Hand-over after the visit to the university's crop group.

They grow wheat trials on hillsides too steep for a tractor. They want a small battery-driven tracked robot that pulls a single-row seed drill. With no seed in it, the drill should also hoe weeds along a row. They need two a year.

**Ground:** uncultivated stubble and slopes up to 20 degrees, with dust, dew and mud, at 5 to 30 °C. Mean ground pressure must stay below 10 kPa.

**Size:** under 700 mm wide and 1,800 mm long with the drill, and under 150 kg in all.

**Driving:** up to 5 m/min when sowing and at least 8 m/min between plots. Drives and hitch must take a pull of 1,500 N.

**Running time:** four hours at a mean draw of 250 W with the drill idle, and at least an hour and a half of sowing. The batteries must suit the group's 22.2 V chargers. They are carried to the shed by hand, so no single lift may exceed 5 kg.

**Sowing:** 100 kg/ha in rows 190 mm apart, 20 to 35 mm deep, with 0.3 kg of seed on board. Raised, the tools must clear the soil by 75 mm.

**Fits:** the group's other implements hang on an upright 40 mm square tongue with two 12 mm cross pins, 172 and 238 mm above the soil. The hitch must take that tongue, and the drill must have one. An implement's lift runs on the group's 18 V tool batteries.

**Safety:** one emergency stop for tracks and tools. Letting it go must not start anything.

**Cost:** about 25,000 euros each in parts and shop time.

**Maker:** the university's prototype workshop. It has no money for moulds or press tools, and two people do all the assembly.

**Design reasoning**

**What the hill asks of the tracks**

I start with ground pressure. At the full 150 kg, 10 kPa needs 0.147 m² of belt. With 737 mm between the lower wheels, one 50 mm belt a side gives half of that and 20 kPa. A single 100 mm belt would do, but it would need its own mould, and the cost aim rules that out. So each side gets two stock 50 mm belts, 8 mm apart, with one frame inside both loops. The frame is two 10 mm plates of 6061, milled to 4 mm webs between ribs. Every axle runs in two 6204 bearings in the frame's middle and carries a wheel at each end.

The pull sets the torque. The belt's cords run at a radius of 64 mm, so 1,500 N shared by two sides needs 750 × 0.064 = 48 N m at each sprocket. A 20 degree slope takes 120 × 9.81 × sin 20° = 403 N. A full pull up that slope needs 1,903 × 0.064 / 2 = 61 N m.

A 250 W brushed motor gives 0.87 N m at 2,750 rpm. Set straight behind a single-stage 25:1 reducer, it would reach less than 22 N m. I therefore put a 16 to 60 tooth belt first, for 94:1 in all. That gives 0.87 × 93.75 × 0.85 = 69 N m and 27 rpm on 22.2 V, or 10.9 m/min. The motors lie crosswise, end to end, with 18 mm between them, in a hull 234 mm wide.

The second belt runs into a drum on the hull that also holds the cycloidal reducer, rated at 120 N m. Six pins in soft bushes drive the inner sprocket, so a flexing track frame hardly loads the reducer. A hexagon shaft takes the drive on to the outer sprocket. At 120 N m the belts pull 120 / 0.064 = 1,875 N. The rear idler feels that in both runs, about 3,750 N, or 1,875 N on each 6204 bearing, whose static rating is about 6.5 kN. A 4 N m spring-applied brake on the countershaft holds about 100 N m at the sprocket, and the slope asks for 13.

**A hull that two people can bolt together**

A welded aluminium box would soften at the seams and pull the bearing seats out of line. I use two side plates milled from 25 mm 6061, with seven 12 mm cross plates between them, laser-cut and tapped in their edges. Dowels set the places, and M6 screws hold them, M5 at the battery shelf. At two robots a year most other pieces are also laser-cut, turned, milled, printed or bought.

The hitch is a welded steel yoke, pinned and bolted to the hull. Its cheeks stand 41 mm apart for the 40 mm tongue. A pull level with the hitch bends its rear bar. Each cheek brings 750 N, 91 mm from the yoke arm's middle, onto a section 44 high and 12 thick: 750 × 91 / 1,056 = 65 MPa, against 235 for S235.

**Opening stubble with little weight**

A passive disc has to be pressed in, and the whole drill weighs only about 18 kg. I drive the disc instead: 230 mm across, at 240 rpm and 12 N m. A frameless motor of 1.4 N m with a 10:1 planetary reducer gives 1.4 × 10 × 0.94 = 13 N m. A friction limiter slips at 30 N m, below the 50 that the reducer bears in a jam.

The disc is 4 mm wear plate at 450 HB. Its twelve teeth are set left, straight and right, and cut a slot 17 mm wide. The plate stretches about 10%. An inner radius of two thicknesses would strain it 1 / (2 × 2 + 1) = 20%, so I bend at five thicknesses, for 9%. A boot 14 mm wide follows in the slot, and the seed falls between its cheeks. The boot's knife stands 3 mm off the rising teeth and strips them.

A single swinging arm would tip boot and seed cup as it rose. A parallelogram keeps them level, with arms 340 mm between pivots. Where the lift is heaviest, the post rises 1.86 times as fast as the actuator moves, so the actuator needs 18 × 9.81 × 1.86 = 330 N, and it is rated at 2,000 N. Its screw locks itself. The pivots are bronze bushes on steel sleeves, and the M12 bolts clamp the sleeves, not the arms.

Behind the boot, two blades sweep the spoil back and a sprung wheel presses it down. The wheel can follow the soil 24 mm down and 19 mm up. A sensor reads its swing, and the lift follows that, so the wheel is the depth feeler as well.

The rate works out at 10 g/m² × 0.19 m = 1.9 g a metre. A tilted plate with 24 cells drops about 3.8 g a turn, so it makes half a turn a metre, stepped from the track encoders. Sowing then stays in step at any speed.

The seed cup leans back 18 degrees with its plate, and 38 when the robot climbs a 20 degree slope. A cup 43 mm high would hold 0.27 kg at most, and about half of that once the seed is shaken level on flat ground. I make it 95 mm high, which leaves 90 above the cell plate. At 38 degrees, level seed takes 55 × tan 38° = 43 mm off the mean depth, and the rounded rim 1 mm. The other 46 mm hold 0.43 l beside hub and hood, or 0.43 × 0.77 = 0.33 kg. The rim stays more than 75 mm below the battery's hand guard.

**Two supplies and one stop**

Four 22.2 V blocks of 13 Ah hold 1,154 Wh. Their cells alone weigh 6.4 kg, too much for one lift, so I make two packs of about 4 kg. A selector takes one pack at a time and never joins them.

The 18 V tool battery feeds lift and seed meter. It can't feed the disc: at 369 W, its 72 Wh would last 12 minutes. The disc therefore draws on the traction packs, through the thick cable between the power box and the drill.

The stop button opens the main contactor, drops the disc's own relay and the lift's relays, and lets the spring brakes close. A holding relay keeps it so until a separate reset button is pressed. In the hull, the motors' supply runs along the left wall and most control leads along the right. Leads that cross the lift have slack for its whole swing.

**Putting it together, and getting back in**

Cross plates go onto one side plate, then the other side closes the box. Motors, drums and drive belts follow, then the yoke. Each track unit is built on the bench and slides onto the coupling pins. Packs and covers come next, and the drill is pinned on last. On the drill, the seed meter is screwed to the post before its cup goes on, as the cup would stand in the key's way. The outer track belt comes off sideways, with the idler drawn in and the wheel caps removed. The inner one runs round the spacers that hold the frame to the hull, so its track unit has to come off first. The disc comes off to the right, once the guard's cover and the limiter's nut, spring, plate and outer lining are off. The belt inside the drum is the bad one: changing it means taking off track unit, motor belt, outer pulley and drum. I accept that for a narrow drive.

**Check against the brief**

- Ground pressure: met, 120 × 9.81 / 0.147 = 8.0 kPa as a mean on flat belts.
- Width and length: met, about 635 and 1,600 mm.
- Mass: about 120 kg by estimate; to be weighed.
- Slope: met for drive and brakes. Tipping is to be tested.
- Pull of 1,500 N: met by the drives, and by the hitch for a pull at its own height. A pull from tools in the soil also twists the yoke's bar and welds, which is to be worked out before release. The 1,500 N is more than the robot's weight of 1,177 N, so whether the lugs can hold it in the soil is to be tested. Tracks seldom grip that well, so they will probably slip first, even with ballast up to 150 kg. Whether they must reach it in the field is to be asked of the group.
- Speed: met, 10.9 m/min.
- Four hours at 250 W: met on nominal capacity, 1,154 / 250 = 4.6 h, which leaves 13% in reserve. Aged to 80%, the cells would give 3.7 h, and 1.49 h of sowing. Both miss, so larger cells or an earlier change of cells must be settled with the group. With cold or aged cells it is to be tested.
- Sowing time: met by calculation, 1,154 / 620 = 1.9 h with the disc at its rating. Changing packs interrupts the work.
- Chargers and pack weight: met, 22.2 V and about 4 kg.
- Seed rate: to be calibrated.
- Depth: set for 27 to 30 mm; to be tested.
- Raised clearance: met, about 90 mm under the disc.
- Seed on board: met by calculation, 0.33 kg shaken level on a 20 degree slope.
- Hoeing: to be tested. Boot and closing blades stay on.
- 30 °C: missed by estimate with the disc at its rating; to be tested. The disc drive loses 67 W, which I estimate warms its head by 50 K. That just reaches the 80 °C at which sowing stops. Before release the head must get cooling fins that stay clear of the soil, and a perforated guard over all its hot metal within reach, as that burns at a touch. The fins' area is to be worked out for a clear margin with the guard on and mud in both.
- Dust, dew and mud: to be tested. The relay boards on the lift and the interface board in the hull, whose windows are open, are still bare; they must first be coated or covered.
- Tongue and tool battery: met, with cheeks 41 mm apart for the 40 mm tongue, 12 mm pins at 172 and 238 mm, and 18 V.
- Stop and reset: provided in the circuit; to be tested with the tracks lifted.
- Cost: not costed; parts and shop time are to be added up before release. Stock belts, brushed motors, flat plates and the absence of moulds serve it.
- Maker: no moulds or press tools are needed; assembly by two people is to be tried.

The model lacks the cooling fins and the perforated guard on the disc drive's head, and the coating or covers for the relay and interface boards.

design.py (build123d, millimetres) builds the pieces and their assembly, and ends with product, the parts list, where each made piece names the folder of its shop programs. Its other words: bodies: what moves as one, the first standing still; joins: how the copies of a body hold; joints: a tree, each at 0 in the pose drawn; stops: copies that meet at the end of a range; loops: pins that close a linkage; couples: gears, screws, belts and cables; rolls: how it runs on the floor; springs: their two ends; cables: drawn only; order: each copy with the way it comes from, and how far; show: about six seconds of the product at work; along: threaded on before the wire is fixed; digs: goes into the ground; yearly: how many are made in a year; spec: the ratings, loads, sizes and flows of such a product; drives: what moves each axis; tools: tool points with their payload. Part 1 of 6:

FILE: design.py
"""Tracked field robot with a single-row drill. x runs from the sprocket axis to the rear, z up from the soil.
Sizes named _D are distances from the robot's middle plane; pairs of numbers are (x, z)."""

import math
from contextlib import contextmanager
from functools import cache

from build123d import *


LEFT, RIGHT = SIDES = (-1, 1)  # the right side mirrors the left
PITCH = {3: 0.5, 4: 0.7, 5: 0.8, 6: 1, 8: 1.25, 10: 1.5, 12: 1.75}  # ISO coarse threads
CLEAR = {3: 3.4, 4: 4.5, 5: 5.5, 6: 6.6, 8: 9, 10: 11, 12: 12.2}
PILOT = {2.9: 2.3, 4.2: 3.3}  # for tapping screws in plastic
PRESS = 0.04  # interference of pressed seats; each such piece is also captive
SLIP = 0.03  # taken off a shaft where a hub slides on
LEAD_IN = 0.5
DOWEL_TRAVEL = 1  # of two dowels, one stands in a slot that is so much longer than wide
BEARINGS = {6204: (20, 47, 14), 6202: (15, 35, 11), 6000: (10, 26, 8), 6800: (10, 19, 5)}  # ISO 15 bore, outside, width
SEATS = {number: outside - 0.01 for number, (_, outside, _) in BEARINGS.items()}  # bores in metal, M7
CLIP_GROOVE = 14.3, 1.1  # DIN 471 for a 15 mm shaft: diameter, width
CARTRIDGE_GROOVE, CARTRIDGE_PLAY = (55, 2.15), 0.7  # DIN 471 for 58 mm; room for eight coats of powder and four milled thicknesses
RIVET_NUT, RIVET_HEAD, CLINCH_HOLE = 7, (7.9, 0.6), 5.4  # hole and head of an M5 rivet nut, hole of an M4 clinch nut
KEY_SEAT = {5: (3, 2.3)}  # DIN 6885 depth in shaft and hub, by the key's width
GASKET_T, GASKET_GAP = 2, 1.4  # closed-cell foam, free and fitted
WEAR_STEEL_BEND, WEAR_STEEL_DIE = 5, 10  # inner bend radius and die opening for 450 HB plate, in thicknesses, along or across the grain


def polar(centre, radius, angle):
    return centre[0] + radius * math.cos(math.radians(angle)), centre[1] + radius * math.sin(math.radians(angle))


def heading(a, b):
    return math.degrees(math.atan2(b[1] - a[1], b[0] - a[0]))


# Tracks
GAUGE = 500
TRACK_D = GAUGE / 2
WHEEL_BASE = 910
WHEEL_DIA, WHEEL_W, WHEEL_GROOVES, GROOVE_DIA, GROOVE_DEPTH = 126, 49, 18, 11, 6
BELT_W, BELT_T, BELT_GAP, BELT_CORD = 50, 5, 8, 1
LUGS, LUG_H, LUG_FOOT, LUG_TOP = 44, 12, 22, 11
BELT_TEETH, TOOTH_H, TOOTH_FOOT, TOOTH_TOP = 102, 4.5, 9, 4.5
AXLE_Z = WHEEL_DIA / 2 + BELT_T + LUG_H
SPROCKET, ROLLER = (0, 262), (155, AXLE_Z)
IDLER = (math.sqrt(WHEEL_BASE ** 2 - (SPROCKET[1] - AXLE_Z) ** 2), AXLE_Z)
TRACK_RUN = [(*c, WHEEL_DIA / 2 + BELT_CORD) for c in (SPROCKET, IDLER, ROLLER)]
FRAME_T, FRAME_WEB, RIB, FRAME_EDGE, FRAME_TAIL = 10, 4, 6, 38, 674  # each of a frame's two halves
FRAME_OUTLINE = [(*SPROCKET, FRAME_EDGE), (110, 270, 20), (660, 158, 20), (820, 120, 10), (820, 52, 10), (*ROLLER, FRAME_EDGE)]
FRAME_FIELD = [(130, 278), (668, 168), (668, 108), (616, 56), (242, 56), (242, 82), (98, 143), (70, 186)]  # pocketed between the ribs
FRAME_RIBS = [((90, 284), (314, 44)), ((340, 258), (200, 120)), ((314, 44), (500, 220)), ((340, 245), (528, 44)), ((528, 44), (668, 183)), ((510, 212), (665, 46))]
FRAME_BOSS, ROLLER_BOSS, POCKET_R = 24, 152, 4.5
FRAME_SCREWS = [(64, 200), (98, 143), (254, 174), (242, 82)]
FRAME_HOLES, FRAME_HOLE_DIA = [(270, 68), (536, 76)], 12
FRAME_WINDOW = 699, 717, 111, 129, 2  # x from, to, z from, to, corner
SPACERS, SPACER_DIA = [(52, 170), (652, AXLE_Z)], 28  # between the hull and each track frame
SPACER_SPIGOT = 16, 5  # diameter and length; the front spacer sets the sprocket on the reducer's axis
CARTRIDGE_DIA, CARTRIDGE_L, CARTRIDGE_COLLAR, CARTRIDGE_BORE = 58, 44, 66, 41
SPOT_DIA, SPOT_DEPTH = 80, 0.5  # spot faces for a cartridge's collar and clip, each sized from the plate's other face
CARTRIDGE_SEAT = FRAME_T - SPOT_DEPTH  # from the middle of the track
AXLE_DIA, AXLE_SHOULDER = 20, 25
WHEEL_FROM = FRAME_T + 1  # a wheel's inner face, from the middle of its track
WHEEL_RECESS, WHEEL_NOSE, WHEEL_SEAT = 72, 27, CARTRIDGE_L / 2 - WHEEL_FROM
WHEEL_HOLLOW, WHEEL_HOLLOW_DEPTH = 92, 30  # under the cap
CAP_DIA, CAP_T, CAP_SCREW_R, AXLE_SCREW_R = 128, 4, 52, 5.5
SPROCKET_W, SPROCKET_RIM, SPROCKET_RIM_T, SPROCKET_HUB, SPROCKET_HUB_W = 50, 132, 5, 36, 38
DISH_DIA, DISH_FLOOR, DISH_DEPTH, SPROCKET_HOLES, SPROCKET_HOLE_R, SPROCKET_HOLE_DIA = 112, 94, 15, 6, 34, 18
PULLER_R = 41  # two M4 holes in the dish take a puller; on the outer sprockets screws keep the soil out of them
SHAFT_END, SHAFT_HEX = WHEEL_FROM + SPROCKET_HUB_W - 0.5, 17  # both sprockets sit on hexagons
SLIDER_T, SLIDER_X, SLIDER_Z, SLIDER_TRAVEL = 6, 722, 85, 20
SLIDER_BOLTS = [(x, SLIDER_Z + up) for x in (760, 808) for up in (-28, 28)]
PAD_L, PAD_W, PAD_T, PAD_SCREWS = 62, 18, 10, (12, 50)
BLOCK_X, BLOCK_SIZE, BLOCK_R, BLOCK_SHOULDER, TENSION_OFF = 698, (12, 38, 44), 4.5, 2, 16
RAIL_W, RAIL_H, RAIL_SLOPE = 40, 19.5, 30
RAIL_SLOT, RAIL_TRAVEL = 5, 3  # width and travel of the slots that let the long rail grow on the frame
KEEL_W, KEEL_H, KEEL_GAP = 6, 9, 20  # runs in the gap between the two belts
RAILS = {"Bottom rail": (ROLLER, 0, 62, 660, (159, 373, 516)), "Ramp rail": (SPROCKET, heading(SPROCKET, ROLLER), 58, 182, (85, 160))}  # from a wheel, heading, start, end, screws

# Hull
INNER_D, REAR_D, FRONT_D, STEP_X, STEP_SLOPE = 92, 102, 117, 425, 30
HULL_TOP, HULL_BOTTOM, NOSE_X, NOSE_TOP, HULL_END = 462, 85, -20, 400, 820
DRUM_DIA = 152
SIDE_OUTLINE = [(NOSE_X + 3, NOSE_TOP - 3, 3), (190, NOSE_TOP + 11, -11), (270, HULL_TOP - 4, 4), (HULL_END - 3, HULL_TOP - 3, 3), (HULL_END + 20, 332, -20), (860, 230, 4), (860, 179, 4),
                (740, 115, -60), (650, HULL_BOTTOM + 15, 15), (100, HULL_BOTTOM + 20, 20), (*SPROCKET, DRUM_DIA / 2), (NOSE_X - 11, 344, -11)]
WINDOWS, WINDOW_R = [(283, 327, 398, 432), (694, 767, 337, 395)], 4.5
RECESSES = [(192, 264, 359, 480, 5), (341, 380, 447, 480, 10)]  # x from, to, z from, to, depth
ARCH, ARCH_R, ARCH_FOOT, ARCH_DEPTH = (120, 338), 46, 346, 3
INNER_POCKETS = [(102, 240, 103, 204), (2, 96, 212, 294), (104, 186, 212, 268), (2, 66, 336, 376), (270, 402, 320, 392), (345, 416, 204, 294), (388, 416, 103, 196)]
INNER_POCKET_DEPTH, INNER_POCKET_R = 18, 10
SPARE_HOLES = {4: [(52, 332), (64, 332), (237, 385), (246, 373), (274, 413), (446, 423), (461, 423), (485, 421), (470, 328), (605, 363), (710, 421)],
               5: [(334, 292), (412, 365), (405, 237), (292, 450), (367, 433), (257, 322), (447, 323), (431, 258), (553, 259), (652, 430), (772, 258), (775, 429)], 9: [(239, 330), (476, 262)], 12: [(575, 230)]}
CROSS_T, CROSS_INSET = 12, 1  # floor and front wall stand back from the side plates' edges, which leaves a wall round their screws' heads
CROSS_PLATES = {  # start of the middle line, heading, length, screw size, screws along it
    "Floor plate": ((100, HULL_BOTTOM + CROSS_INSET + CROSS_T / 2), 0, 440, 6, (25, 160, 295, 410)),
    "Bow plate": ((-6, 193), -44, 139, 6, (25, 115)),
    "Front wall": ((NOSE_X + CROSS_INSET + CROSS_T / 2, 200), 90, 198, 6, (25, 90, 154)),
    "Stern plate": ((546, 96), 60, 232, 6, (25, 111, 160, 209)),
    "Bulkhead": ((801, 255), 90, 203, 6, (12, 109, 133)),
    "Nose deck": ((-6, 307), 0, 256, 6, (66, 241)),
    "Tray shelf": ((316, 307), 0, 470, 5, (114, 333, 458))}
DECK_TOP = 307 + CROSS_T / 2
FLOOR_TOP = HULL_BOTTOM + CROSS_INSET + CROSS_T
BULKHEAD_X = (801 - CROSS_T / 2, 801 + CROSS_T / 2)
HEAD_SINK, HEAD_BORE = 6.5, 11  # counterbores for M6 cap screws
CROSS_DOWEL, CROSS_DOWEL_IN, DRUM_DOWEL = (4, 12), 15, (6, 20)  # ISO 2338; a cross plate's two stand inside its outer screws
CROSS_TIES, TIE_DIA = [(328, 270), (204, 371)], 20
GUIDES, GUIDE_DIA = [(530, 438), (671, 438), (778, 345)], 20
PEGS, PEG_DIA, PEG_L = [(622, 451), (801, 451), (618, 278)], 20, 20
PLUG_AT, PLUG_DIA, PLUG_HEAD = (826, 267), 16, 25
LATCH_AT, LATCH_SIZE, LATCH_SCREWS, LATCH_HOLE = (404, 436), (36, 56, 8), [(-8, 18), (8, -14)], 12
LINKS, LINK_PITCH, LINK_W, LINK_T = [((287, 270), -65), ((309, 226), 90)], 24, 18, 4
COVER_T, COVER_R, COVER_END, SKIRT_Z, APRON_Z = 2, 2, 190, 361, 346
COVER_Z = NOSE_TOP + COVER_R  # underside
COWL_W, COWL_L, COWL_ANGLE, COWL_X = 180, 90, 39, 196
COVER_SCREWS, COVER_HOLES = [(7, 386), (67, 386), (169, 386)], [(-9, 385), (-9, 373), (108, 390)]
NOSE_SOCKETS, SOCKET_Y, SOCKET_DIA = (106, 152), -76, 22

# Track drives
BELT_PITCH, DRIVE_BELT_W, PULLEY_W, BIG_TEETH, SMALL_TEETH, PULLEY_RIM = 5, 15, 20, 60, 16, 102  # HTD 5M
BIG_R, SMALL_R = (n * BELT_PITCH / (2 * math.pi) for n in (BIG_TEETH, SMALL_TEETH))
COUNTER, MOTOR = (235, 252), (314, 155)
LANES_D = (124, 144)  # reducer belt, motor belt
JOCKEY_PIVOT, JOCKEY_DIA, JOCKEY_ARM_D, JOCKEY_ARM_T = (108, 335), 26, 152, 6
JOCKEY_PIN, JOCKEY_PIN_L, JOCKEY_BORE, JOCKEY_SHIM = 10, 31, 16, 0.5
JOCKEY_PRESS = 0.1  # interference of the roller's bearing seats, as acetal grows more than steel
JOCKEY_REACH, JOCKEY_SWING = 73, -32  # swung up, the arm leaves the belt 4.6 slack
JOCKEY, JOCKEY_L = polar(JOCKEY_PIVOT, JOCKEY_REACH, JOCKEY_SWING), JOCKEY_PIN_L - JOCKEY_SHIM - 0.2
MOTOR_RUN, MOTOR_BELT_TEETH = [(*COUNTER, BIG_R), (*MOTOR, SMALL_R)], 90
DRIVE_BELT_BACK, DRIVE_BELT_LAND = 1.2, 0.57
REDUCER_RUN, REDUCER_BELT_TEETH = [(*COUNTER, BIG_R), (*SPROCKET, BIG_R), (*JOCKEY, -JOCKEY_DIA / 2 - DRIVE_BELT_BACK)], 155
MOTOR_DIA, MOTOR_L, MOTOR_PCD, MOTOR_PILOT, MOTOR_SHAFT, MOTOR_HOLE, MOTOR_PLATE_T, MOTOR_EARS = 80, 108, 60, 28, 10, 88, 5, 62
COUNTER_DIA, COUNTER_COLLAR, COUNTER_END_D, BRAKE_BORE, ENCODER_BORE = 15, 20, 34, 14, 12
COUNTER_KEYS = [(144, 32), (78, 16)]  # middle, length
BRAKE_DIA, BRAKE_L, BRAKE_PCD, ENCODER_DIA, ENCODER_L, ENCODER_EARS, ENCODER_SCREW = 87, 42, 72, 44, 18, 26, 6
DRUM_FACE_D, DRUM_WALL, DRUM_RIB, DRUM_RIB_D, DRUM_SLOT, DRUM_SLOT_DEPTH, DRUM_EYE = 186, 6, 160, (142, 150), 108, 28, 88
DRUM_EAR, DRUM_EAR_R, DRUM_EAR_ANGLE = 95, 9, 43  # the rib runs out to an ear; a second one below lets the drum serve on both sides
DRUM_SCREW_R, DRUM_SCREW_ANGLES, DRUM_DOWEL_ANGLES, DRUM_DOWEL_DEPTH, DRUM_SINK = 67, (70, 140, 220, 290), (105, 255), 12, 19
REDUCER_DIA, REDUCER_L, REDUCER_PCD, REDUCER_RATIO = 116, 34, 102, 25  # the housing inside the drum
REDUCER_NOSE, REDUCER_FLANGE, REDUCER_OUT = 4, 84, 20  # its pilot's length, and the output flange's diameter and reach
COUPLING_PIN, COUPLING_PIN_L, COUPLING_THREAD = 10, 16, 13  # ISO 7379 screws with soft bushes drive the inner sprocket by its six holes
KEEPER_AT, KEEPER_SIZE, KEEPER_R = (108, 280), (30, 32, 50), 3
KEEPER_STEP, KEEPER_DROP = (15, 27), 7  # depth and length of the belt's way; the screw lies under it
KEEPER_SCREW = KEEPER_AT[0], KEEPER_AT[1] - KEEPER_DROP

# Yoke and hitch
YOKE_PIVOT, YOKE_BOLT, YOKE_T, YOKE_END, YOKE_Z = (660, 198), (845, 200), 25, 866, (178, 222)
BOSS_DIA, HANGER_D, HANGER_T, CROSS_SHAFT_DIA, BAR_T = 46, 172, 8, 20, 12
CHEEK_T, TONGUE, TONGUE_Z, HITCH_Z = 8, 40, (150, 260), (172, 238)
CHEEK_D, SHIM_T = TONGUE / 2 + 0.5, 1  # room for welding and paint; the yoke's shims are chosen to suit
YOKE_D = REAR_D + SHIM_T

# Batteries and electrics
TRAY_X, TRAY_D, TRAY_TOP, TRAY_T, TRAY_R, TRAY_RIM, TRAY_FOOT = (316, 790), 60, 460, 2, 2, 13, 24
TRAY_MID, TRAY_L = sum(TRAY_X) / 2, TRAY_X[1] - TRAY_X[0]
TRAY_SCREWS, TRAY_SCREW_D, LEAD_Z, LEAD_SLOT = (-190, 0, 190), 75, 436, (80, 16)
PACK_SIZE, PACK_WALL, PACK_OFF, PACK_SCREWS = (228, 110, 108), 3, 117.5, (106, 47)
PACK_TOP = DECK_TOP + PACK_SIZE[2] + PACK_WALL
PACK_PLAY, PACK_RIBS, PACK_SKIRT = 0.3, (80, 47), (1.5, 8)  # ribs locate the case in the tray; the lid's skirt laps over it
HANDLE_W, HANDLE_T, HANDLE_H, HANDLE_SCREW = 22, 2, 20, 55
PACK_FUSE, PACK_SOCKET, PACK_PLUG_H, CONTACT_DIA, CONTACT_L = (36, 34, 17), (34, 46, 5), 17, 10, 10
CELL_SIZE, BMS_SIZE, TERMINAL_OFF, TERMINAL_LEAD = (195, 50, 80), (130, 64, 12), 92, 11
CLIP_X, CLIP_W, CLIP_H, CLIP_FOOT, CLIP_SCREW = (113, 90), 20, 33, 16, 18
BOX_X, BOX_D, BOX_Z, BOX_WALL, BOX_POSTS, LID_T = (BULKHEAD_X[1], 909), 80, (268, 462), 4, (72, 89), 6
BOX_MID = sum(BOX_Z) / 2
BOX_RIBS, BOX_NOTCH = [(-36, 102), (3, 102), (45, 54)], (856, -17)  # y and length of the tapered ribs; (x, y)
WRAP_L, WRAP_TOP, WRAP_SEAMS = 31, 405, (293, 311, 333, 358)
LUG_Z, LUG_SIZE, LUG_SCREWS = (432, 309), (42, 24, INNER_D - BOX_D), (28, 36)
WAY_D, WAY_Z, WAY_SIZE, LINER = 68.5, 410, (30, 14), 1.5  # lined cable ways through the bulkhead
SADDLE_X = 420, 620  # cable saddles on the tray
STOP_AT, STOP_HOLE, STOP_RISE = (884, 46), 22.3, 28  # (x, y)
CONNECTOR_AT, CONNECTOR_FLANGE, CONNECTOR_PITCH, CONNECTOR_DIA, CONNECTOR_NUT = (884, 429), 44.5, 34.9, 38.1, 43.6  # MIL-DTL-5015 shell 24
RESET_AT, ISOLATOR_AT, ISOLATOR_DIA, ISOLATOR_PITCH, ISOLATOR_DEPTH, ISOLATOR_STUDS = (884, 352), (884, 304), 36, 38, 32, 10  # on the power box's right wall
CONTACTOR_AT, FUSE_AT, SENSOR_AT = (0, 320), (0, 395), (0, 363)  # (y, z) in the power box
CONTACTOR_EARS, FUSE_EARS, SENSOR_EARS = 34, 40, 22
DRIVER_AT, DRIVER_SIZE, DRIVER_SCREWS = 450, (90, 76, 26), (80, 66)
CONTROLLER_AT, CONTROLLER_SIZE, CONTROLLER_SCREWS = 48, (86, 137, 25), (60, 150)
INTERFACE_AT, INTERFACE_SIZE, INTERFACE_SCREWS, STANDOFF_L, BOARD_T = 146, (80, 110), (70, 100), 8, 1.6
PORTS = {"stop": 38.5, "supply": 26.5, "sensor": 18, "coil": 9.5, "right encoder": 0, "driver": -11, "umbilical": -24, "left encoder": -38}  # y of the plugs at the board's rear edge
BRAKE_PORT, CONTROLLER_PORT = 14, 30  # x at its sides, y at its front
AERIAL_AT = (292, 104)  # (x, y) on the right side plate

# Lift; the places of arms, actuator and post are those with the lift right down
TUBE, TUBE_WALL, TUBE_R = 50, 3, 5
MAST_X, MAST_Z, POST_X, POST_TOP = 994, (102, 455), 1332, 458
PIVOT_Z, ARM_DROP = (225, 421), 33
MAST_PIVOTS = [(MAST_X, z) for z in PIVOT_Z]
POST_PIVOTS = [(POST_X, z - ARM_DROP) for z in PIVOT_Z]
ARM_D, ARM_T, BUSH_BORE, BUSH_DIA, BUSH_FLANGE, BUSH_FLANGE_T = 27.1, 6, 20, 24, 30, 2
SLEEVE_D, SLEEVE_DIA, PIVOT_PLAY, PIVOT_WASHER = 34, 22, 0.5, (13, 37, 3)  # the M12 bolts clamp only the sleeves, at 45 N m
LOWER_ARM = [(*MAST_PIVOTS[0], 24), (1153, 262, 12), (*POST_PIVOTS[0], 20), (1146, 168, -70), (1070, 204, 4)]
UPPER_ARM = [(*MAST_PIVOTS[1], 17), (1200, 451, 10), (*POST_PIVOTS[1], 17), (1185, 368, -60)]
HEAD_T, HEAD_CAP_T, HEAD_CAP_L, HEAD_SCREW, SPARE_SCREW = 4, 10, 44, (994, 460), (1030, 453)
HEAD_OUTLINE = [(954, 443, 21), (990, 456, 10), (1038, 459, 7), (1036, 400, 10), (985, 395, 10)]
WIRE_SENSOR_AT, WIRE_SENSOR_DIA, WIRE_SENSOR_SCREWS = (954, 443), 40, 14
ACTUATOR_BASE, ACTUATOR_TIP, ARM_TIE = (1058, 412), (1283, 210), (1245, 427)
ACTUATOR_L, ACTUATOR_EYE, ACTUATOR_ROD, ACTUATOR_TUBE, ACTUATOR_CAN = math.dist(ACTUATOR_BASE, ACTUATOR_TIP), 20, 22, 40, 52
ACTUATOR_STROKE, EAR_T, PIN_DIA, PIN_SPACER_L = (-76, 0), 4, 12, 16.8
JUNCTION_AT, JUNCTION_SIZE, JUNCTION_D, JUNCTION_LID, JUNCTION_SCREWS = (1005, 328), (96, 98, 40), 40, 8, (298, 358)
JUNCTION_PLUG, JUNCTION_POSTS, JUNCTION_GLAND, LOGIC_EARS = (-4, -6), (84, 86), 24, 32
RELAY_BOARD, RELAY_SCREWS, RELAY_SIZE, RELAY_PITCH, RELAY_Y = (66, 50), (58, 42), (15.5, 19, 15.5), 17.5, -4
RELAY_PORT, POLE_PITCH = (-17, 19), 3.5
CARRIER_TILT, CARRIER_T, CARRIER_BOSS, BOARD_OFF, BOARD_DROP, CARRIER_SCREW = -21, 3, 6, (-32, 42), -8, -48  # along the arm from its tie
SPLICE_DIA, SPLICE_L = 9, 44
SPLICES = [((1174, -47, 352), (-1, 0, -8)), ((1188, -54, 345), (-2, -1, -7)), ((1222, -60, 330), (-2, -1, -6))]  # fuses that hang in their wires: middle, direction
CRIMP, CRIMP_L, MOTOR_PLUG, MOTOR_PLUG_SIZE = ((1261, -58, 328), (-1, 0, -3)), 26, ((1145, -39, 488), (1, 0, 8)), (16, 8, 38)
TIE_W, STRAP_AT, STRAP_TILT, STRAP_SPAN, POST_STRAP_Z = 4.8, (1136, 438), 7, 31.6, 411
SWITCH_Z, SWITCH_EARS, BLADE_FUSE_Z = 432, 18, 425

# Opener, seed meter and closer
SHELF_X, SHELF_W, SHELF_Z, FOOT_T, FOOT_W, FOOT_SCREWS = (1324, 1505), 80, (120, 140), 8, 70, (1, 15)
SLOT_PITCH, SLOT_MOUTH, SLOT_LIP, SLOT_ROOM, SLOT_DEPTH = 20, 6.2, 1.8, 11, 6  # 20 series profile, slot 6
SHELF_MID, HANG_X = sum(SHELF_Z) / 2, (1289, 1314)
HANG_FROM, HANG_MID, HANG_DOWEL = 1279, sum(HANG_X) / 2, (12, 12)  # a steel block ahead of the shelf; hollow dowels round the screws take the shear
OPENER, PLATE_D, PLATE_T = (1163, 72), SHELF_W / 2, 8
TRAIL_PIVOT, PRESS_WHEEL, TRAIL_D, TRAIL_T, TRAIL_EDGES, TRAIL_ENDS = (1271, 80), (1390, 28), 50, 5, (-18, 12), (12, 9)
TRAIL_BORE, TRAIL_PLAY, TRAIL_SWING = 14, 0.5, (-12, 9)  # degrees: the wheel follows the soil 24 down and 19 up
BLADE_T, BLADE_SCREWS, BLADE_OUTLINE = 3, [(1366, 33), (1376, 22)], [(1312, 4, 6), (1356, 63, 4), (1426, 46, 6), (1420, 4, 24)]
WING_AHEAD, WING_L, WING_H, WING_TOE, WING_ROOT, WING_HEEL = 52.5, 42, 18, 35, 6.5, 15.5  # its bend lies so far ahead of the wheel
WING_RISE = 1  # of its lower edge over the wheel's tread at the upper stop; lower down it is more
OPENER_PLATE = [(*OPENER, 66), (1149, 166, 4), (1207, 166, 4), (1218, 156, -6), (1240, 146, 4), (1326, 142, 4), (1326, 118, 4), (*TRAIL_PIVOT, 11)]
HORN_R, HORN_ANGLE, STOP_SLOT, SPRING_ANCHOR = 45, 108, 13.6, (1355, 106)  # on the right arm
HORN, HORN_DOWN, HORN_UP = (polar(TRAIL_PIVOT, HORN_R, HORN_ANGLE + turn) for turn in (0, *TRAIL_SWING))
SPRING_D, SPRING_DIA, SPRING_WIRE, SPRING_COILS, SPRING_STRETCH = 78, 22, 3, 15, 20  # 8 N/mm: the wheel presses with 70 to 95 N
SPRING_POST, SPRING_GROOVE = (16, 36), (12.5, 3.2)
FEELER_SIZE, FEELER_EARS, FEELER_ANGLE = (22, 30, 8), 16, HORN_ANGLE + sum(TRAIL_SWING) / 2  # the depth sensor, over the middle of the stop slot
FEELER_AT, *FEELER_SCREWS = (polar(TRAIL_PIVOT, HORN_R + off, FEELER_ANGLE) for off in (0, -FEELER_EARS, FEELER_EARS))
FAR_PLATE = [(*TRAIL_PIVOT, 16), (*HORN_UP, 14), (*FEELER_SCREWS[1], 7), (1326, 142, 4), (*SPRING_ANCHOR, 11)]
PRESS_WHEEL_DIA, PRESS_WHEEL_W = 90, 30
MOUNT_D, OPENER_DRUM_D, RING_D, END_CAP_D, END_CAP_T = PLATE_D + PLATE_T, 76, 100, 131, 7
OPENER_DRUM_DIA, RING_DIA, TIE_SCREW_R, TIE_SCREW_ANGLES, TIE_SLEEVE, TIE_SINK = 140, 115, 50, (90, 210, 330), 8, 3
MOUNT_OUTLINE = [(-79, 2, 4), (-45, 44, 7), (-45, 66, 3), (-18, 66, 7), (-18, 98, 4), (48, 98, 4), (48, 58, 7), (88, 0, 4), (50, -58, 30), (-50, -58, 30)]
MOUNT_DIMPLES = [(-62, -14), (8, 88)]
MOUNT_PLAY, MOUNT_RECESS, MOUNT_WALL, MOUNT_DRAIN = 0.6, 8.5, 3, 4  # round reducer and collar; depth for the collar; wall over the driver
PROBE_AT, PROBE_D, PROBE_TIP, PROBE_BOOT = (-33, MOUNT_OUTLINE[2][1]), 66, (6, 12), (8, 20)  # on the mount's shoulder; diameter and length
PROBE_SPLICE = (1158, -72, 202), (1, 0, 1)  # middle, direction
ESC_POCKET, ESC_AT, ESC_SIZE, WIRE_WAY = (-14, 44, 68, 94), (15, 79), (50, 14, 22), (11, 31, 19, 60)
WIRE_WAY_TURN, DRUM_SPIGOT, DRUM_COLLAR, SEAL_T, SEAL_SQUEEZE = 37, 1.5, (88, 8), 4, 0.4
DRUM_FLAT = 58, 150  # from the axis, and its angle
MOTOR_LEAD, MOTOR_LEAD_R, MOTOR_LEAD_PITCH, ENTRY_SIZE, ENTRY_D, ENTRY_PITCH = 3.5, 36, 4.2, (24, 9), 60, 7
GEAR_DIA, GEAR_L, GEAR_PCD, GEAR_RATIO, HUB_DIA, HUB_FLANGE, HUB_L = 80, 26, 60, 10, 48, 72, 22
PLATE_BORE, HUB_SPIGOT, GEAR_PILOT = 40, 4, 3  # one bore centres both the bearing hub and the reducer, which end 1 apart in it
BEARING_SHIM, SHAFT_SHORT = (25, 34.9, 2), 0.6  # DIN 988 bore, outside and thickness; the shaft stands back from the reducer, for the rolled plate's scatter
STATOR_DIA, STATOR_BORE, STACK, STACK_D, ROTOR_BORE = 85, 63, 13, 108, 51
DISC_DIA, DISC_T, DISC_BEVEL, DISC_LAND, WORKING_DEPTH = 230, 4, 20, 0.5, 30  # the motor's drum then runs 15 above the soil
DISC_TEETH, DISC_TOOTH_W, DISC_ROOT, DISC_BEND, DISC_SET = 12, 30, 84, 90, 15  # set left, straight and right in turn, they cut a slot 17 wide
LIMITER_DIA, LIMITER_BODY, LIMITER_FLATS, LIMITER_FLANGE = 58, 40, 37, 6  # the disc is centred on the friction torque limiter's body
LINING_T, PRESSURE_T, LIMITER_SPRING, LIMITER_NUT = 2.5, 2.5, 2, 5
GUARD_R, GUARD_Y, GUARD_WALL, GUARD_ANGLES, GUARD_BOSSES, GUARD_BOSS_R = 127, (-24, 12), 3, (45, 170), (50, 130), 56
GUARD_ENTRY, GUARD_SEAMS = 33, (143, 168.5)  # the rim starts as a tangent, which flares its entry; angles of the seam and the lip
GUARD_COVER_R, GUARD_COVER_Y, GUARD_COVER_T, GUARD_COVER_DROP, GUARD_LUGS, GUARD_LUG_DIA = 120, 20, 3, 60, (46, 98, 150), 9  # it ends 25 above the soil
CUT_OUT_AT, CUT_OUT_TOP, SPADE = (1226, 139), 38, (6.3, 0.8, 11)  # ISO 8092 tabs
SPADES = {"feed": (0, 13), "load": (-8, 5), "rest": (-8, 21), "coil": (8, 5), "return": (8, 21)}  # along the plate, and out from it
METER, METER_TILT, CUP_DIA, CUP_WALL, CUP_H = (1432, 168), 18, 120, 5, 95  # holds 0.33 kg shaken level, even on a 20 degree slope
WEAR_T, CELL_PLATE_T, CELLS, CELL_DIA, OUTLET_R, WEAR_PEGS = 3, 5, 24, 8, 48.5, 30  # 3.8 g of wheat a turn
CELL_GAP, CELL_HUB, CELL_SCREW_Z = 0.3, 20, 7.5
HOOD_R, HOOD_Z, HOOD_ANGLE, HOOD_WALL = 40, (6.5, 15), 44, 2  # keeps the bulk seed from the outlet
METER_DECK = 3
THROTTLE_X, THROTTLE_SIZE, THROTTLE_EARS = 1472, (32, 32, 15), 22  # drives the meter's motor
SEED_X, SEED_BORE, SEED_TUBE, SEED_END, SEED_SCREWS, SEED_FLANGE, METER_HOLE = 1385, 14, 18, (1320, 62), 20, 6, (1420, 38)
BOOT_T, BOOT_CHEEK_T, BOOT_FLANGE, BOOT_SCREW_D, BOOT_TAPER = 8, 3, (38, 60), 17, (45, 72)  # the boot is 14 wide
STRIPPER_GAP, STRIPPER_ANGLE, STRIPPER_BACK = 3, -35, (40, 48, 90)  # the knife's tip stands close to the rising teeth; length, heading and radius of the edge above it
BOOT_EDGE, BOOT_BEVEL, BOOT_LAND = [polar(OPENER, DISC_DIA / 2 + STRIPPER_GAP, STRIPPER_ANGLE), (1295, -40)], 30, 1  # its knife leans back, so that it rides over stones
BOOT_THROAT = polar(BOOT_EDGE[0], *STRIPPER_BACK[:2])
BOOT_SHANK = [(BOOT_THROAT[0], SHELF_Z[0] - BOOT_T), (*BOOT_THROAT, STRIPPER_BACK[2]), *BOOT_EDGE, (1305, -40), (1305, 64, 6), (1319, 77, 6), (1319, SHELF_Z[0] - BOOT_T)]
BOOT_CHEEK = [(1294, SEED_END[1] - 1, 2), (1294, -1, 10), (1302.5, -38, 2), (1320, -32, 3), (1320, 25, 20), (1335, SEED_END[1] - 1, 2)]
SHELF_HOLES = [(CLEAR[6], [(POST_X + x, 0) for x in FOOT_SCREWS]), (SEED_TUBE, [(SEED_X, 0)]), (CLEAR[4], [(SEED_X, side * SEED_SCREWS) for side in SIDES]),
               (PILOT[4.2], [(THROTTLE_X + way * THROTTLE_EARS, 0) for way in SIDES]), (METER_HOLE[1], [(METER_HOLE[0], 0)])]
BRACKET_T, BRACKET_W, BRACKET_TOP, BRACKET_SCREWS, TAB_SCREW = 6, 40, 281, (246, 270), -8
TOOL_BATTERY, TOOL_TILT, TOOL_SIZE, DOCK_T, GRIP_T = (1364, 492), 21, (122, 74, 50), 12, 8
GRIP_SCREWS, DOCK_SCREWS, HORN_X, HORN_END, SOCKET_SCREW_Z = (-38, -14), (22, 42), (1408, 1421), 357, 447

# The seed meter's gear motor and the junction box's grommet, as sold
GEARMOTOR_D = 28  # gearbox diameter
GEARMOTOR_MOTOR = 27.7  # motor diameter
GEARMOTOR_GEAR = 33  # gearbox length, longer with each stage
GEARMOTOR_CAN = 38  # motor length behind it
GEARMOTOR_SHAFT = 6  # shaft diameter
GEARMOTOR_FLAT = 5.5  # shaft thickness at the flat
GEARMOTOR_CUT = 12  # length of the flat
GEARMOTOR_E = 16  # shaft length from the front face
GEARMOTOR_BOSS = 16  # centring boss diameter
GEARMOTOR_BH = 2  # centring boss height
GEARMOTOR_PCD = 22  # bolt circle
GEARMOTOR_N = 4  # tapped holes
GEARMOTOR_MS = 3  # thread of the holes
GEARMOTOR_DEEP = 5  # depth of the holes
RUBBER_GROMMET_HOLE = 20  # hole in the panel
RUBBER_GROMMET_T = 3  # panel thickness
RUBBER_GROMMET_BORE = 15  # bore, for the cable
RUBBER_GROMMET_OD = 25  # flange diameter
RUBBER_GROMMET_F = 2  # flange thickness, each side
RUBBER_GROMMET_H = 7  # height over all
RUBBER_GROMMET_SKIN = 0  # skin that closes the bore at the outer face, 0 if open


# Features

def rod(dia, z0, z1, mode=Mode.ADD):
    with Locations((0, 0, (z0 + z1) / 2)):
        Cylinder(dia / 2, abs(z1 - z0), mode=mode)


def hole(dia, z0, z1):
    rod(dia, z0, z1, Mode.SUBTRACT)


def block(xs, ys, zs, mode=Mode.ADD):
    with Locations((sum(xs) / 2, sum(ys) / 2, sum(zs) / 2)):
        Box(abs(xs[1] - xs[0]), abs(ys[1] - ys[0]), abs(zs[1] - zs[0]), mode=mode)


def both(half):
    return -half, half


def slab(length, width, z0, z1, corner, mode=Mode.ADD):
    """A block with round upright corners."""
    with BuildSketch(Plane.XY.offset(z0)) as plan:
        RectangleRounded(length, width, corner)
    extrude(plan.sketch, z1 - z0, dir=(0, 0, 1), mode=mode)


def prism(face, z0, z1, mode=Mode.ADD, on=Plane.XY):
    extrude(on.offset(z0) * face, z1 - z0, dir=on.z_dir, mode=mode)


def tapped(size, depth):
    """A blind thread down from the current places, drilled three pitches deeper."""
    hole(size, 0, -depth)
    hole(round(size - PITCH[size] + 0.01, 1), 0, -depth - 3 * PITCH[size])


def countersunk(size, depth):
    """Seat of an ISO 10642 screw down from the current places."""
    hole(CLEAR[size], 0, -depth)
    Cone(CLEAR[size] / 2, 1.12 * size, 1.12 * size - CLEAR[size] / 2, align=(Align.CENTER, Align.CENTER, Align.MAX), mode=Mode.SUBTRACT)


def countersunk_slot(size, width, travel, depth):
    """Room for an ISO 10642 screw that travels along x, down from z = 0."""
    slot = lambda half: rectangle(*both(half + travel / 2), *both(half), half)
    with BuildPart(mode=Mode.PRIVATE) as room:
        extrude(slot(1.12 * size), 1.12 * size - width / 2, dir=(0, 0, -1), taper=45)
        prism(slot(width / 2), -depth, 0)
    return room.part


def keyway(bore, width, z0, z1):
    block((0, bore / 2 + KEY_SEAT[width][1]), both(width / 2), (z0, z1), Mode.SUBTRACT)


def key_seat(dia, width, middle, length):
    with BuildSketch(Plane.YZ.offset(dia / 2 - KEY_SEAT[width][0])) as seat:
        with Locations((0, middle)):
            SlotOverall(length, width, rotation=90)
    extrude(seat.sketch, width, mode=Mode.SUBTRACT)


def outline(corners):
    """A face through corners (x, y) or (x, y, radius)."""
    ends = []
    for before, corner, after in zip([corners[-1], *corners], corners, [*corners[1:], corners[0]]):
        at = Vector(*corner[:2])
        u, v = (Vector(*before[:2]) - at).normalized(), (Vector(*after[:2]) - at).normalized()
        radius, half = corner[2] if len(corner) > 2 else 0, math.radians(u.get_angle(v)) / 2
        ends.append((at + u * (radius / math.tan(half)), at + (u + v).normalized() * (radius / math.sin(half) - radius), at + v * (radius / math.tan(half))) if radius else (at,))
    edges = []
    for here, there in zip(ends, [*ends[1:], ends[0]]):
        if len(here) == 3:
            edges.append(Edge.make_three_point_arc(*here))
        if (here[-1] - there[0]).length > 1e-6:
            edges.append(Edge.make_line(here[-1], there[0]))
    return Face(Wire(edges))


def rectangle(x0, x1, y0, y1, corner=0):
    return outline([(x0, y0, corner), (x1, y0, corner), (x1, y1, corner), (x0, y1, corner)])


def dowel_slot(dia, first, second):
    """The second dowel's seat points at the first: its flanks clock the piece, and its length takes up the scatter of their distance."""
    half = (dia + SLIP) / 2
    return Pos(*second) * Rot(Z=heading(first, second)) * rectangle(*both(half + DOWEL_TRAVEL / 2), *both(half), half)


def turned(profile, mode=Mode.ADD, angle=360):
    """Revolves (radius, z) corners about z."""
    revolve(Plane.XZ * outline(profile), Axis.Z, angle, mode=mode)


def stepped(steps, bore=0, edge=LEAD_IN):
    """Profile of a shaft or sleeve from steps (diameter, z from, z to), with chamfered ends; it starts and ends in the bore."""
    side = [(dia / 2, z) for dia, *zs in steps for z in zs]
    (r0, z0), (r1, z1) = side[0], side[-1]
    return [(bore / 2, z0), (r0 - edge, z0), (r0, z0 + edge), *side[1:-1], (r1, z1 - edge), (r1 - edge, z1), (bore / 2, z1)]


def mouths(bore, *ends, edge=LEAD_IN):
    """Chamfers a bore at its ends, each (z, the way out)."""
    for z, way in ends:
        turned([(0, z), (bore / 2 + edge, z), (bore / 2, z - way * edge), (0, z - way * edge)], Mode.SUBTRACT)


def lead_ins(bore, places, *ends):
    """Chamfers the bores that stand at places in a plate; ends as for mouths."""
    for z, way in ends:
        with Locations(*[pointing((*p, z), (0, 0, -way)) for p in places]):
            Cone(bore / 2 + LEAD_IN, bore / 2, LEAD_IN, align=(Align.CENTER, Align.CENTER, Align.MIN), mode=Mode.SUBTRACT)


def strip(line, thickness, radius):
    """Section of bent sheet that lies to the left of a line of corners."""
    ways = [(Vector(*b) - Vector(*a)).normalized() for a, b in zip(line, line[1:])]
    near, far = [], []
    for point, u, v in zip(line, [ways[0], *ways], [*ways, ways[-1]]):
        across = Vector(-u.Y - v.Y, u.X + v.X) * (thickness / (1 + u.dot(v)))
        bend = round(u.cross(v).Z, 6)
        near.append((*point, 0 if not bend else radius + thickness * (bend > 0)))
        far.append((point[0] + across.X, point[1] + across.Y, 0 if not bend else radius + thickness * (bend < 0)))
    return outline(near + far[::-1])


def wrapped(circles):
    """Arcs and straights of a band laid clockwise round circles (x, y, radius); a negative radius bends it back.
    Each entry: centre, radius, angle of the outward normal at its start, turn, straight that follows."""
    runs = []
    for a, b in zip(circles, [*circles[1:], circles[0]]):
        apart = math.dist(a[:2], b[:2])
        runs.append((heading(a, b) + 90 - math.degrees(math.asin((a[2] - b[2]) / apart)), math.sqrt(apart ** 2 - (a[2] - b[2]) ** 2)))
    return [(c[:2], c[2], come, (come - go) % 360 if c[2] > 0 else -((go - come) % 360), straight) for c, (come, _), (go, straight) in zip(circles, [runs[-1], *runs], runs)]


def band_length(circles):
    return sum(math.radians(turn) * radius + straight for _, radius, _, turn, straight in wrapped(circles))


def on_band(circles, along, out):
    along %= band_length(circles)
    for centre, radius, come, turn, straight in wrapped(circles):
        arc = math.radians(turn) * radius
        if along <= arc:
            return polar(centre, radius + out, come - math.degrees(along / radius))
        if along <= arc + straight + 1e-9:
            return polar(polar(centre, radius + out, come - turn), along - arc, come - turn - 90)
        along -= arc + straight


def round_about(circles):
    """The face inside a band round circles."""
    arcs = [[polar(centre, radius, come - turn * part) for part in (0, 0.5, 1)] for centre, radius, come, turn, _ in wrapped(circles)]
    return Face(Wire([edge for a, b in zip(arcs, [*arcs[1:], arcs[0]]) for edge in (Edge.make_three_point_arc(*a), Edge.make_line(a[2], b[0]))]))


def toothed(circles, count, first, land, tip, foot, top):
    """The face inside a band whose edge lies at land and has teeth that reach to tip."""
    pitch, edges = band_length(circles) / count, []
    for k in range(count):
        a, b, c, d, middle, end = (Vector(*on_band(circles, first + k * pitch + along, out)) for along, out in
                                   ((-foot / 2, land), (-top / 2, tip), (top / 2, tip), (foot / 2, land), (pitch / 2, land), (pitch - foot / 2, land)))
        curved = (middle - d).cross((end - d).normalized()).length > 0.02
        edges += [Edge.make_line(a, b), Edge.make_line(b, c), Edge.make_line(c, d), Edge.make_three_point_arc(d, middle, end) if curved else Edge.make_line(d, end)]
    return Face(Wire(edges))


def mesh_angle(circles, wheel, count, first=0):
    """The angle on a wheel of the belt's tooth that lies nearest the middle of its wrap."""
    parts, pitch = wrapped(circles), band_length(circles) / count
    middle = sum(math.radians(p[3]) * p[1] + p[4] for p in parts[:wheel]) + math.radians(parts[wheel][3]) * parts[wheel][1] / 2
    return heading(circles[wheel], on_band(circles, first + round((middle - first) / pitch) * pitch, 0))


def first_tooth(circles):
    """Where a drive belt's teeth start so that one lies in a groove of the countershaft's pulley."""
    return math.radians(wrapped(circles)[0][2] % (360 / BIG_TEETH)) * BIG_R


def from_origin(points, origin):
    return [(p[0] - origin[0], p[1] - origin[1], *p[2:]) for p in points]


def at_height(points, z):
    return [(*p, z) for p in points]


def pointing(point, way):
    return Location(Plane(point, z_dir=way))


def upside_down(points, z=0):
    return [Location((*p, z), (180, 0, 0)) for p in points]


def plate(face, thickness, holes=()):
    """A flat piece with through holes, given as (diameter, places)."""
    with BuildPart() as piece:
        with BuildSketch():
            add(face)
            for dia, places in holes:
                with Locations(*places):
                    Circle(dia / 2, mode=Mode.SUBTRACT)
        extrude(amount=thickness)
    return piece.part


def sleeve(dia, bore, length):
    with BuildPart() as piece:
        turned(stepped([(dia, 0, length)], bore))
        mouths(bore, (0, -1), (length, 1))
    return piece.part


def pillar(dia, length, size, depth):
    """A round bar tapped at both ends."""
    with BuildPart() as piece:
        turned(stepped([(dia, 0, length)]))
        with Locations((0, 0, length), *upside_down([(0, 0)])):
            tapped(size, depth)
    return piece.part


def box_tube(size, z0, z1):
    slab(size, size, z0, z1, TUBE_R)
    slab(size - 2 * TUBE_WALL, size - 2 * TUBE_WALL, z0, z1, TUBE_R - TUBE_WALL, Mode.SUBTRACT)


def side_face_d(x, z):
    """How far out the side plate's outer face lies there."""
    return REAR_D if x > STEP_X else FRONT_D - sum(depth for x0, x1, z0, z1, depth in RECESSES if x0 < x < x1 and z0 < z < z1)


def cross_screws(name):
    start, angle, _, _, stations = CROSS_PLATES[name]
    return [polar(start, along, angle) for along in stations]


def dowel_stations(name):
    first, *_, last = CROSS_PLATES[name][4]
    return first + CROSS_DOWEL_IN, last - CROSS_DOWEL_IN


def rail_screws(name):
    wheel, angle, _, _, stations = RAILS[name]
    return [polar(polar(wheel, along, angle), FRAME_EDGE, angle - 90) for along in stations]


def grid(size, centre=(0, 0)):
    return [(centre[0] + a * size[0] / 2, centre[1] + b * size[1] / 2) for a in SIDES for b in SIDES]


def ring_of(radius, count, start=0, centre=(0, 0)):
    return [polar(centre, radius, start + k * 360 / count) for k in range(count)]


ORIGIN = (0, 0)
DRUM_SCREWS = [polar(SPROCKET, DRUM_SCREW_R, angle) for angle in DRUM_SCREW_ANGLES]
DRUM_DOWELS = [polar(SPROCKET, DRUM_SCREW_R, angle) for angle in DRUM_DOWEL_ANGLES]
CROSS_DOWELS = [polar(start, along, angle) for name, (start, angle, *_) in CROSS_PLATES.items() for along in dowel_stations(name)]
BRAKE_SCREWS = ring_of(BRAKE_PCD / 2, 3, 0, COUNTER)
MOTOR_BOLTS = [(MOTOR[0] + way * MOTOR_EARS, MOTOR[1]) for way in SIDES]
LINK_SCREWS = [polar(centre, way * LINK_PITCH / 2, angle) for centre, angle in LINKS for way in SIDES]
LATCH_PLACES = [(LATCH_AT[0] + x, LATCH_AT[1] + z) for x, z in LATCH_SCREWS]
SUNK_SCREWS = [p for name in CROSS_PLATES if CROSS_PLATES[name][3] == 6 for p in cross_screws(name)] + CROSS_TIES + GUIDES

TIE_SCREWS = [polar(ORIGIN, TIE_SCREW_R, angle) for angle in TIE_SCREW_ANGLES]
GUARD_SCREWS = [polar(ORIGIN, GUARD_BOSS_R, angle) for angle in GUARD_BOSSES]
GUARD_COVER_SCREWS = [polar(ORIGIN, GUARD_R - GUARD_WALL + GUARD_LUG_DIA / 2 + 0.5, angle) for angle in GUARD_LUGS]
MOTOR_LEADS = [(x, math.sqrt(MOTOR_LEAD_R ** 2 - x ** 2)) for x in (sum(WIRE_WAY[:2]) / 2 + (k - 1.5) * MOTOR_LEAD_PITCH for k in range(4))]
HANG_SCREWS = [(x, SHELF_MID) for x in HANG_X]
COUPLING_PINS = ring_of(SPROCKET_HOLE_R, SPROCKET_HOLES, 30)
PULLER_HOLES = ring_of(PULLER_R, 2, 120)
TONGUE_X = MAST_X - TUBE / 2 - TONGUE / 2
CARRIER_SCREW_AT = polar(ARM_TIE, CARRIER_SCREW, CARRIER_TILT)
METER_FRAME = Location((METER[0], 0, METER[1]), (0, METER_TILT, 0))
TOOL_FRAME = Location((TOOL_BATTERY[0], 0, TOOL_BATTERY[1]), (0, TOOL_TILT, 0))


# Hull

def arch():
    feet = [(ARCH[0] + way * (ARCH_R - WINDOW_R), ARCH_FOOT + WINDOW_R, WINDOW_R) for way in SIDES]
    return round_about([feet[0], (*ARCH, ARCH_R), feet[1]]) & rectangle(0, COVER_END, ARCH_FOOT, HULL_TOP)


@cache
def make_left_side_plate():
    thick, thin, ramp = FRONT_D - INNER_D, REAR_D - INNER_D, (FRONT_D - REAR_D) * math.tan(math.radians(STEP_SLOPE))
    level = lambda p: (*p, side_face_d(*p) - INNER_D)
    with BuildPart() as side:
        prism(round_about(SIDE_OUTLINE), 0, thick)
        prism(outline([(STEP_X - ramp, thick), (STEP_X, thin), (2 * HULL_END, thin), (2 * HULL_END, thick)]), -2 * HULL_TOP, 0, Mode.SUBTRACT, Plane.XZ)
        for window in WINDOWS:
            prism(rectangle(*window, WINDOW_R), 0, thick, Mode.SUBTRACT)
        for *recess, depth in RECESSES:
            prism(rectangle(*recess, WINDOW_R), thick - depth, thick, Mode.SUBTRACT)
        prism(arch(), thick - ARCH_DEPTH, thick, Mode.SUBTRACT)
        for pocket in INNER_POCKETS:
            prism(rectangle(*pocket, INNER_POCKET_R), 0, INNER_POCKET_DEPTH, Mode.SUBTRACT)
        through = [*SPARE_HOLES.items(), (MOTOR_HOLE, [MOTOR]), (BEARINGS[6202][1] - 6, [COUNTER]), (CROSS_SHAFT_DIA + 0.2, [YOKE_PIVOT]), (PLUG_DIA, [PLUG_AT]), (LATCH_HOLE, [LATCH_AT]),
                   (CLEAR[10], [SPACERS[0], YOKE_BOLT]), (CLEAR[6], SUNK_SCREWS), (CLEAR[5], cross_screws("Tray shelf")), (5, PEGS)]
        for dia, places in through:
            with Locations(*places):
                hole(dia, 0, thick)
        with Locations(*map(level, SUNK_SCREWS)):
            hole(HEAD_BORE, 0, -HEAD_SINK)
        with Locations(COUNTER):
            hole(SEATS[6202], 0, 2 * BEARINGS[6202][2])  # two 6202 bearings
        lead_ins(SEATS[6202], [COUNTER], (0, -1))
        with Locations(*CROSS_DOWELS):
            hole(CROSS_DOWEL[0], 0, CROSS_DOWEL[1] / 2 + 1)
        with Locations(*DRUM_DOWELS):
            hole(DRUM_DOWEL[0], thick - DRUM_DOWEL[1] / 2 - 1, thick)
        with Locations(SPACERS[0]):
            hole(SPACER_SPIGOT[0], thick - SPACER_SPIGOT[1] - 0.5, thick)
        for size, depth, places in ((4, 10, COVER_SCREWS + LINK_SCREWS), (5, 11, LATCH_PLACES), (6, 14, DRUM_SCREWS + [KEEPER_SCREW]), (8, 16, MOTOR_BOLTS + [JOCKEY_PIVOT])):
            with Locations(*at_height(places, thick)):
                tapped(size, depth)
        with Locations(*upside_down(BRAKE_SCREWS)):
            tapped(4, 10)
        with Locations(pointing((AERIAL_AT[0] + 20, HULL_TOP, AERIAL_AT[1] - INNER_D), (0, 1, 0))):
            tapped(4, 10)
    return side.part


@cache
def make_right_side_plate():
    with BuildPart() as side:
        add(mirror(make_left_side_plate(), Plane.XY, mode=Mode.PRIVATE))
    return side.part


def cross_plate(name, holes=(), ways=()):
    """A plate between the side plates, tapped in both edges; x runs along it from its start."""
    _, _, length, size, stations = CROSS_PLATES[name]
    with BuildPart() as piece:
        block((0, length), both(INNER_D), both(CROSS_T / 2))
        with Locations(*[pointing((along, side * INNER_D, 0), (0, side, 0)) for along in stations for side in SIDES]):
            tapped(size, 15)
        with Locations(*[pointing((along, side * INNER_D, 0), (0, side, 0)) for along in dowel_stations(name) for side in SIDES]):
            hole(CROSS_DOWEL[0] + 0.1, 0, -CROSS_DOWEL[1] / 2 - 2)
        for dia, places in holes:
            with Locations(*places):
                hole(dia, *both(CROSS_T))
        for way in ways:
            prism(way, *both(CROSS_T), Mode.SUBTRACT)
    return piece.part


def lead_slot(grow=0):
    return rectangle(*both(LEAD_SLOT[1] / 2 + grow), *both(LEAD_SLOT[0] / 2 + grow), LEAD_SLOT[1] / 2 + grow)


def cable_ways(foot, grow=0):
    """The bulkhead's three openings; x is up from foot."""
    way = rectangle(*both(WAY_SIZE[0] / 2 + grow), *both(WAY_SIZE[1] / 2 + grow), WAY_SIZE[1] / 2 + grow)
    return [Pos(LEAD_Z - foot, 0) * lead_slot(grow), *[Pos(WAY_Z - foot, side * WAY_D) * way for side in SIDES]]


@cache
def make_floor_plate():
    return cross_plate("Floor plate", [(4, grid(DRIVER_SCREWS, (DRIVER_AT - CROSS_PLATES["Floor plate"][0][0], 0))), (10, [(20, 0), (420, 0)])])  # two drains


@cache
def make_bow_plate():
    return cross_plate("Bow plate")


@cache
def make_front_wall():
    return cross_plate("Front wall")


@cache
def make_stern_plate():
    return cross_plate("Stern plate")


@cache
def make_bulkhead():
    foot = CROSS_PLATES["Bulkhead"][0][1]
    ears = [(z - foot, y + side * off) for (y, z), off in ((CONTACTOR_AT, CONTACTOR_EARS), (FUSE_AT, FUSE_EARS), (SENSOR_AT, SENSOR_EARS)) for side in SIDES]
    lugs = [(z - foot, side * (BOX_D + LUG_SIZE[2] / 2)) for z in LUG_Z for side in SIDES]
    return cross_plate("Bulkhead", [(4, ears), (CLEAR[5], lugs)], cable_ways(foot))


@cache
def make_nose_deck():
    start = CROSS_PLATES["Nose deck"][0][0]
    windows = [Pos(x - start, 0) * rectangle(*both(length / 2 - 9), *both(width / 2 - 5), 10) for x, (length, width) in ((CONTROLLER_AT, CONTROLLER_SCREWS), (INTERFACE_AT, INTERFACE_SCREWS))]
    return cross_plate("Nose deck", [(4, grid(CONTROLLER_SCREWS, (CONTROLLER_AT - start, 0))), (3, grid(INTERFACE_SCREWS, (INTERFACE_AT - start, 0)))], windows)


@cache
def make_tray_shelf():
    middle = TRAY_MID - CROSS_PLATES["Tray shelf"][0][0]
    windows = [Pos(middle + way * PACK_OFF, 0) * rectangle(*both(100), *both(45), 15) for way in SIDES]  # the motor driver passes through
    return cross_plate("Tray shelf", [(4, [(middle + x, side * TRAY_SCREW_D) for x in TRAY_SCREWS for side in SIDES])], windows)


@cache
def make_cross_tie():
    return pillar(TIE_DIA, 2 * INNER_D, 6, 18)


@cache
def make_tray_guide():
    with BuildPart() as guide:
        turned(stepped([(GUIDE_DIA, 0, INNER_D - TRAY_D - 0.5)]))
        with Locations(*upside_down([ORIGIN])):
            tapped(6, 16)
    return guide.part


@cache
def make_peg():
    with BuildPart() as peg:
        turned(stepped([(PEG_DIA, 0, PEG_L)], CLEAR[5], 1))
        hole(10, PEG_L - 8, PEG_L)
        mouths(CLEAR[5], (0, -1))
    return peg.part


@cache
def make_blanking_plug():
    with BuildPart() as plug:
        turned(stepped([(PLUG_DIA + PRESS, INNER_D - REAR_D, 0), (PLUG_HEAD, 0, 3)]))
    return plug.part


@cache
def make_latch_block():
    return plate(rectangle(*both(LATCH_SIZE[0] / 2), *both(LATCH_SIZE[1] / 2), 3), LATCH_SIZE[2], [(LATCH_HOLE, [ORIGIN]), (CLEAR[5], LATCH_SCREWS)])


@cache
def make_link_plate():
    with BuildPart() as link:
        with BuildSketch():
            SlotCenterToCenter(LINK_PITCH, LINK_W)
        extrude(amount=LINK_T)
        with Locations(*[(way * LINK_PITCH / 2, 0, LINK_T) for way in SIDES]):
            countersunk(4, LINK_T)
    return link.part


@cache
def make_nose_cover():
    """Its underside lies on z = 0."""
    edge, skirt, apron = FRONT_D + COVER_T, SKIRT_Z - COVER_Z, APRON_Z - COVER_Z
    with BuildPart() as cover:
        prism(strip([(-FRONT_D, skirt), (-FRONT_D, 0), (FRONT_D, 0), (FRONT_D, skirt)], COVER_T, COVER_R), NOSE_X + 4, COVER_END, on=Plane.YZ)
        prism(strip([(NOSE_X, apron), (NOSE_X, 0), (NOSE_X + 5, 0)], COVER_T, COVER_R), *both(FRONT_D - 3), on=Plane.XZ)
        prism(strip([(COVER_END - 1, 0), (COWL_X, 0), polar((COWL_X, 0), COWL_L, COWL_ANGLE)], COVER_T, COVER_R), *both(COWL_W / 2), on=Plane.XZ)
        with Locations(Plane.XZ):
            with Locations((ARCH[0], ARCH[1] - COVER_Z)):
                hole(2 * ARCH_R, *both(edge))
            with Locations(*from_origin(COVER_SCREWS + COVER_HOLES, (0, COVER_Z))):
                hole(CLEAR[4], *both(edge))
        with Locations(*[(x, SOCKET_Y) for x in NOSE_SOCKETS]):
            hole(SOCKET_DIA + 0.4, 0, COVER_T)
    return cover.part


# Track units

@cache
def frame_pockets():
    """The bays between a frame plate's ribs, with corners that a cutter can follow."""
    with BuildSketch() as bays:
        add(outline(FRAME_FIELD))
        for a, b in FRAME_RIBS:
            with Locations(((a[0] + b[0]) / 2, (a[1] + b[1]) / 2)):
                Rectangle(math.dist(a, b), RIB, rotation=heading(a, b), mode=Mode.SUBTRACT)
        with Locations(ROLLER):
            Circle(ROLLER_BOSS / 2, mode=Mode.SUBTRACT)
        with Locations(*FRAME_SCREWS[1:]):
            Circle(FRAME_BOSS / 2 + 3, mode=Mode.SUBTRACT)
    return [bay.fillet_2d(POCKET_R, bay.vertices()) for bay in bays.faces() if bay.area > 900]


def tension_slot():
    return Pos(BLOCK_X, SLIDER_Z) * rectangle(*both(BLOCK_SIZE[0] / 2), *both(BLOCK_SIZE[1] / 2), BLOCK_R)


@cache
def make_left_frame_plate():
    with BuildPart() as frame:
        prism(round_about(FRAME_OUTLINE), 0, FRAME_T)
        for bay in frame_pockets():
            prism(bay, FRAME_WEB, FRAME_T, Mode.SUBTRACT)
        block((FRAME_TAIL, IDLER[0]), (0, SPROCKET[1]), (FRAME_WEB, FRAME_T), Mode.SUBTRACT)
        for dia, places in ((CARTRIDGE_DIA, [SPROCKET, ROLLER]), (CLEAR[6], FRAME_SCREWS), (SPACER_SPIGOT[0], SPACERS[:1]), (CLEAR[10], SPACERS[1:]), (CLEAR[8], SLIDER_BOLTS), (FRAME_HOLE_DIA, FRAME_HOLES)):
            with Locations(*places):
                hole(dia, 0, FRAME_T)
        with Locations(SPROCKET, ROLLER):
            hole(SPOT_DIA, CARTRIDGE_SEAT, FRAME_T)
        lead_ins(CARTRIDGE_DIA, [SPROCKET, ROLLER], (CARTRIDGE_SEAT, 1))
        for opening in (tension_slot(), rectangle(*FRAME_WINDOW)):
            prism(opening, 0, FRAME_T, Mode.SUBTRACT)
        with Locations(*[pointing((*p, FRAME_T / 2), (*polar(ORIGIN, 1, RAILS[name][1] - 90), 0)) for name in RAILS for p in rail_screws(name)]):
            tapped(4, 8)
    return frame.part


@cache
def make_right_frame_plate():
    with BuildPart() as frame:
        add(mirror(make_left_frame_plate(), Plane.XY, mode=Mode.PRIVATE))
    return frame.part


def rail_slots(name):
    """A rail with a middle pair of screws is fixed there, and slides at the outer pairs."""
    first, *middle, last = RAILS[name][-1]
    return (first, last) if middle else ()
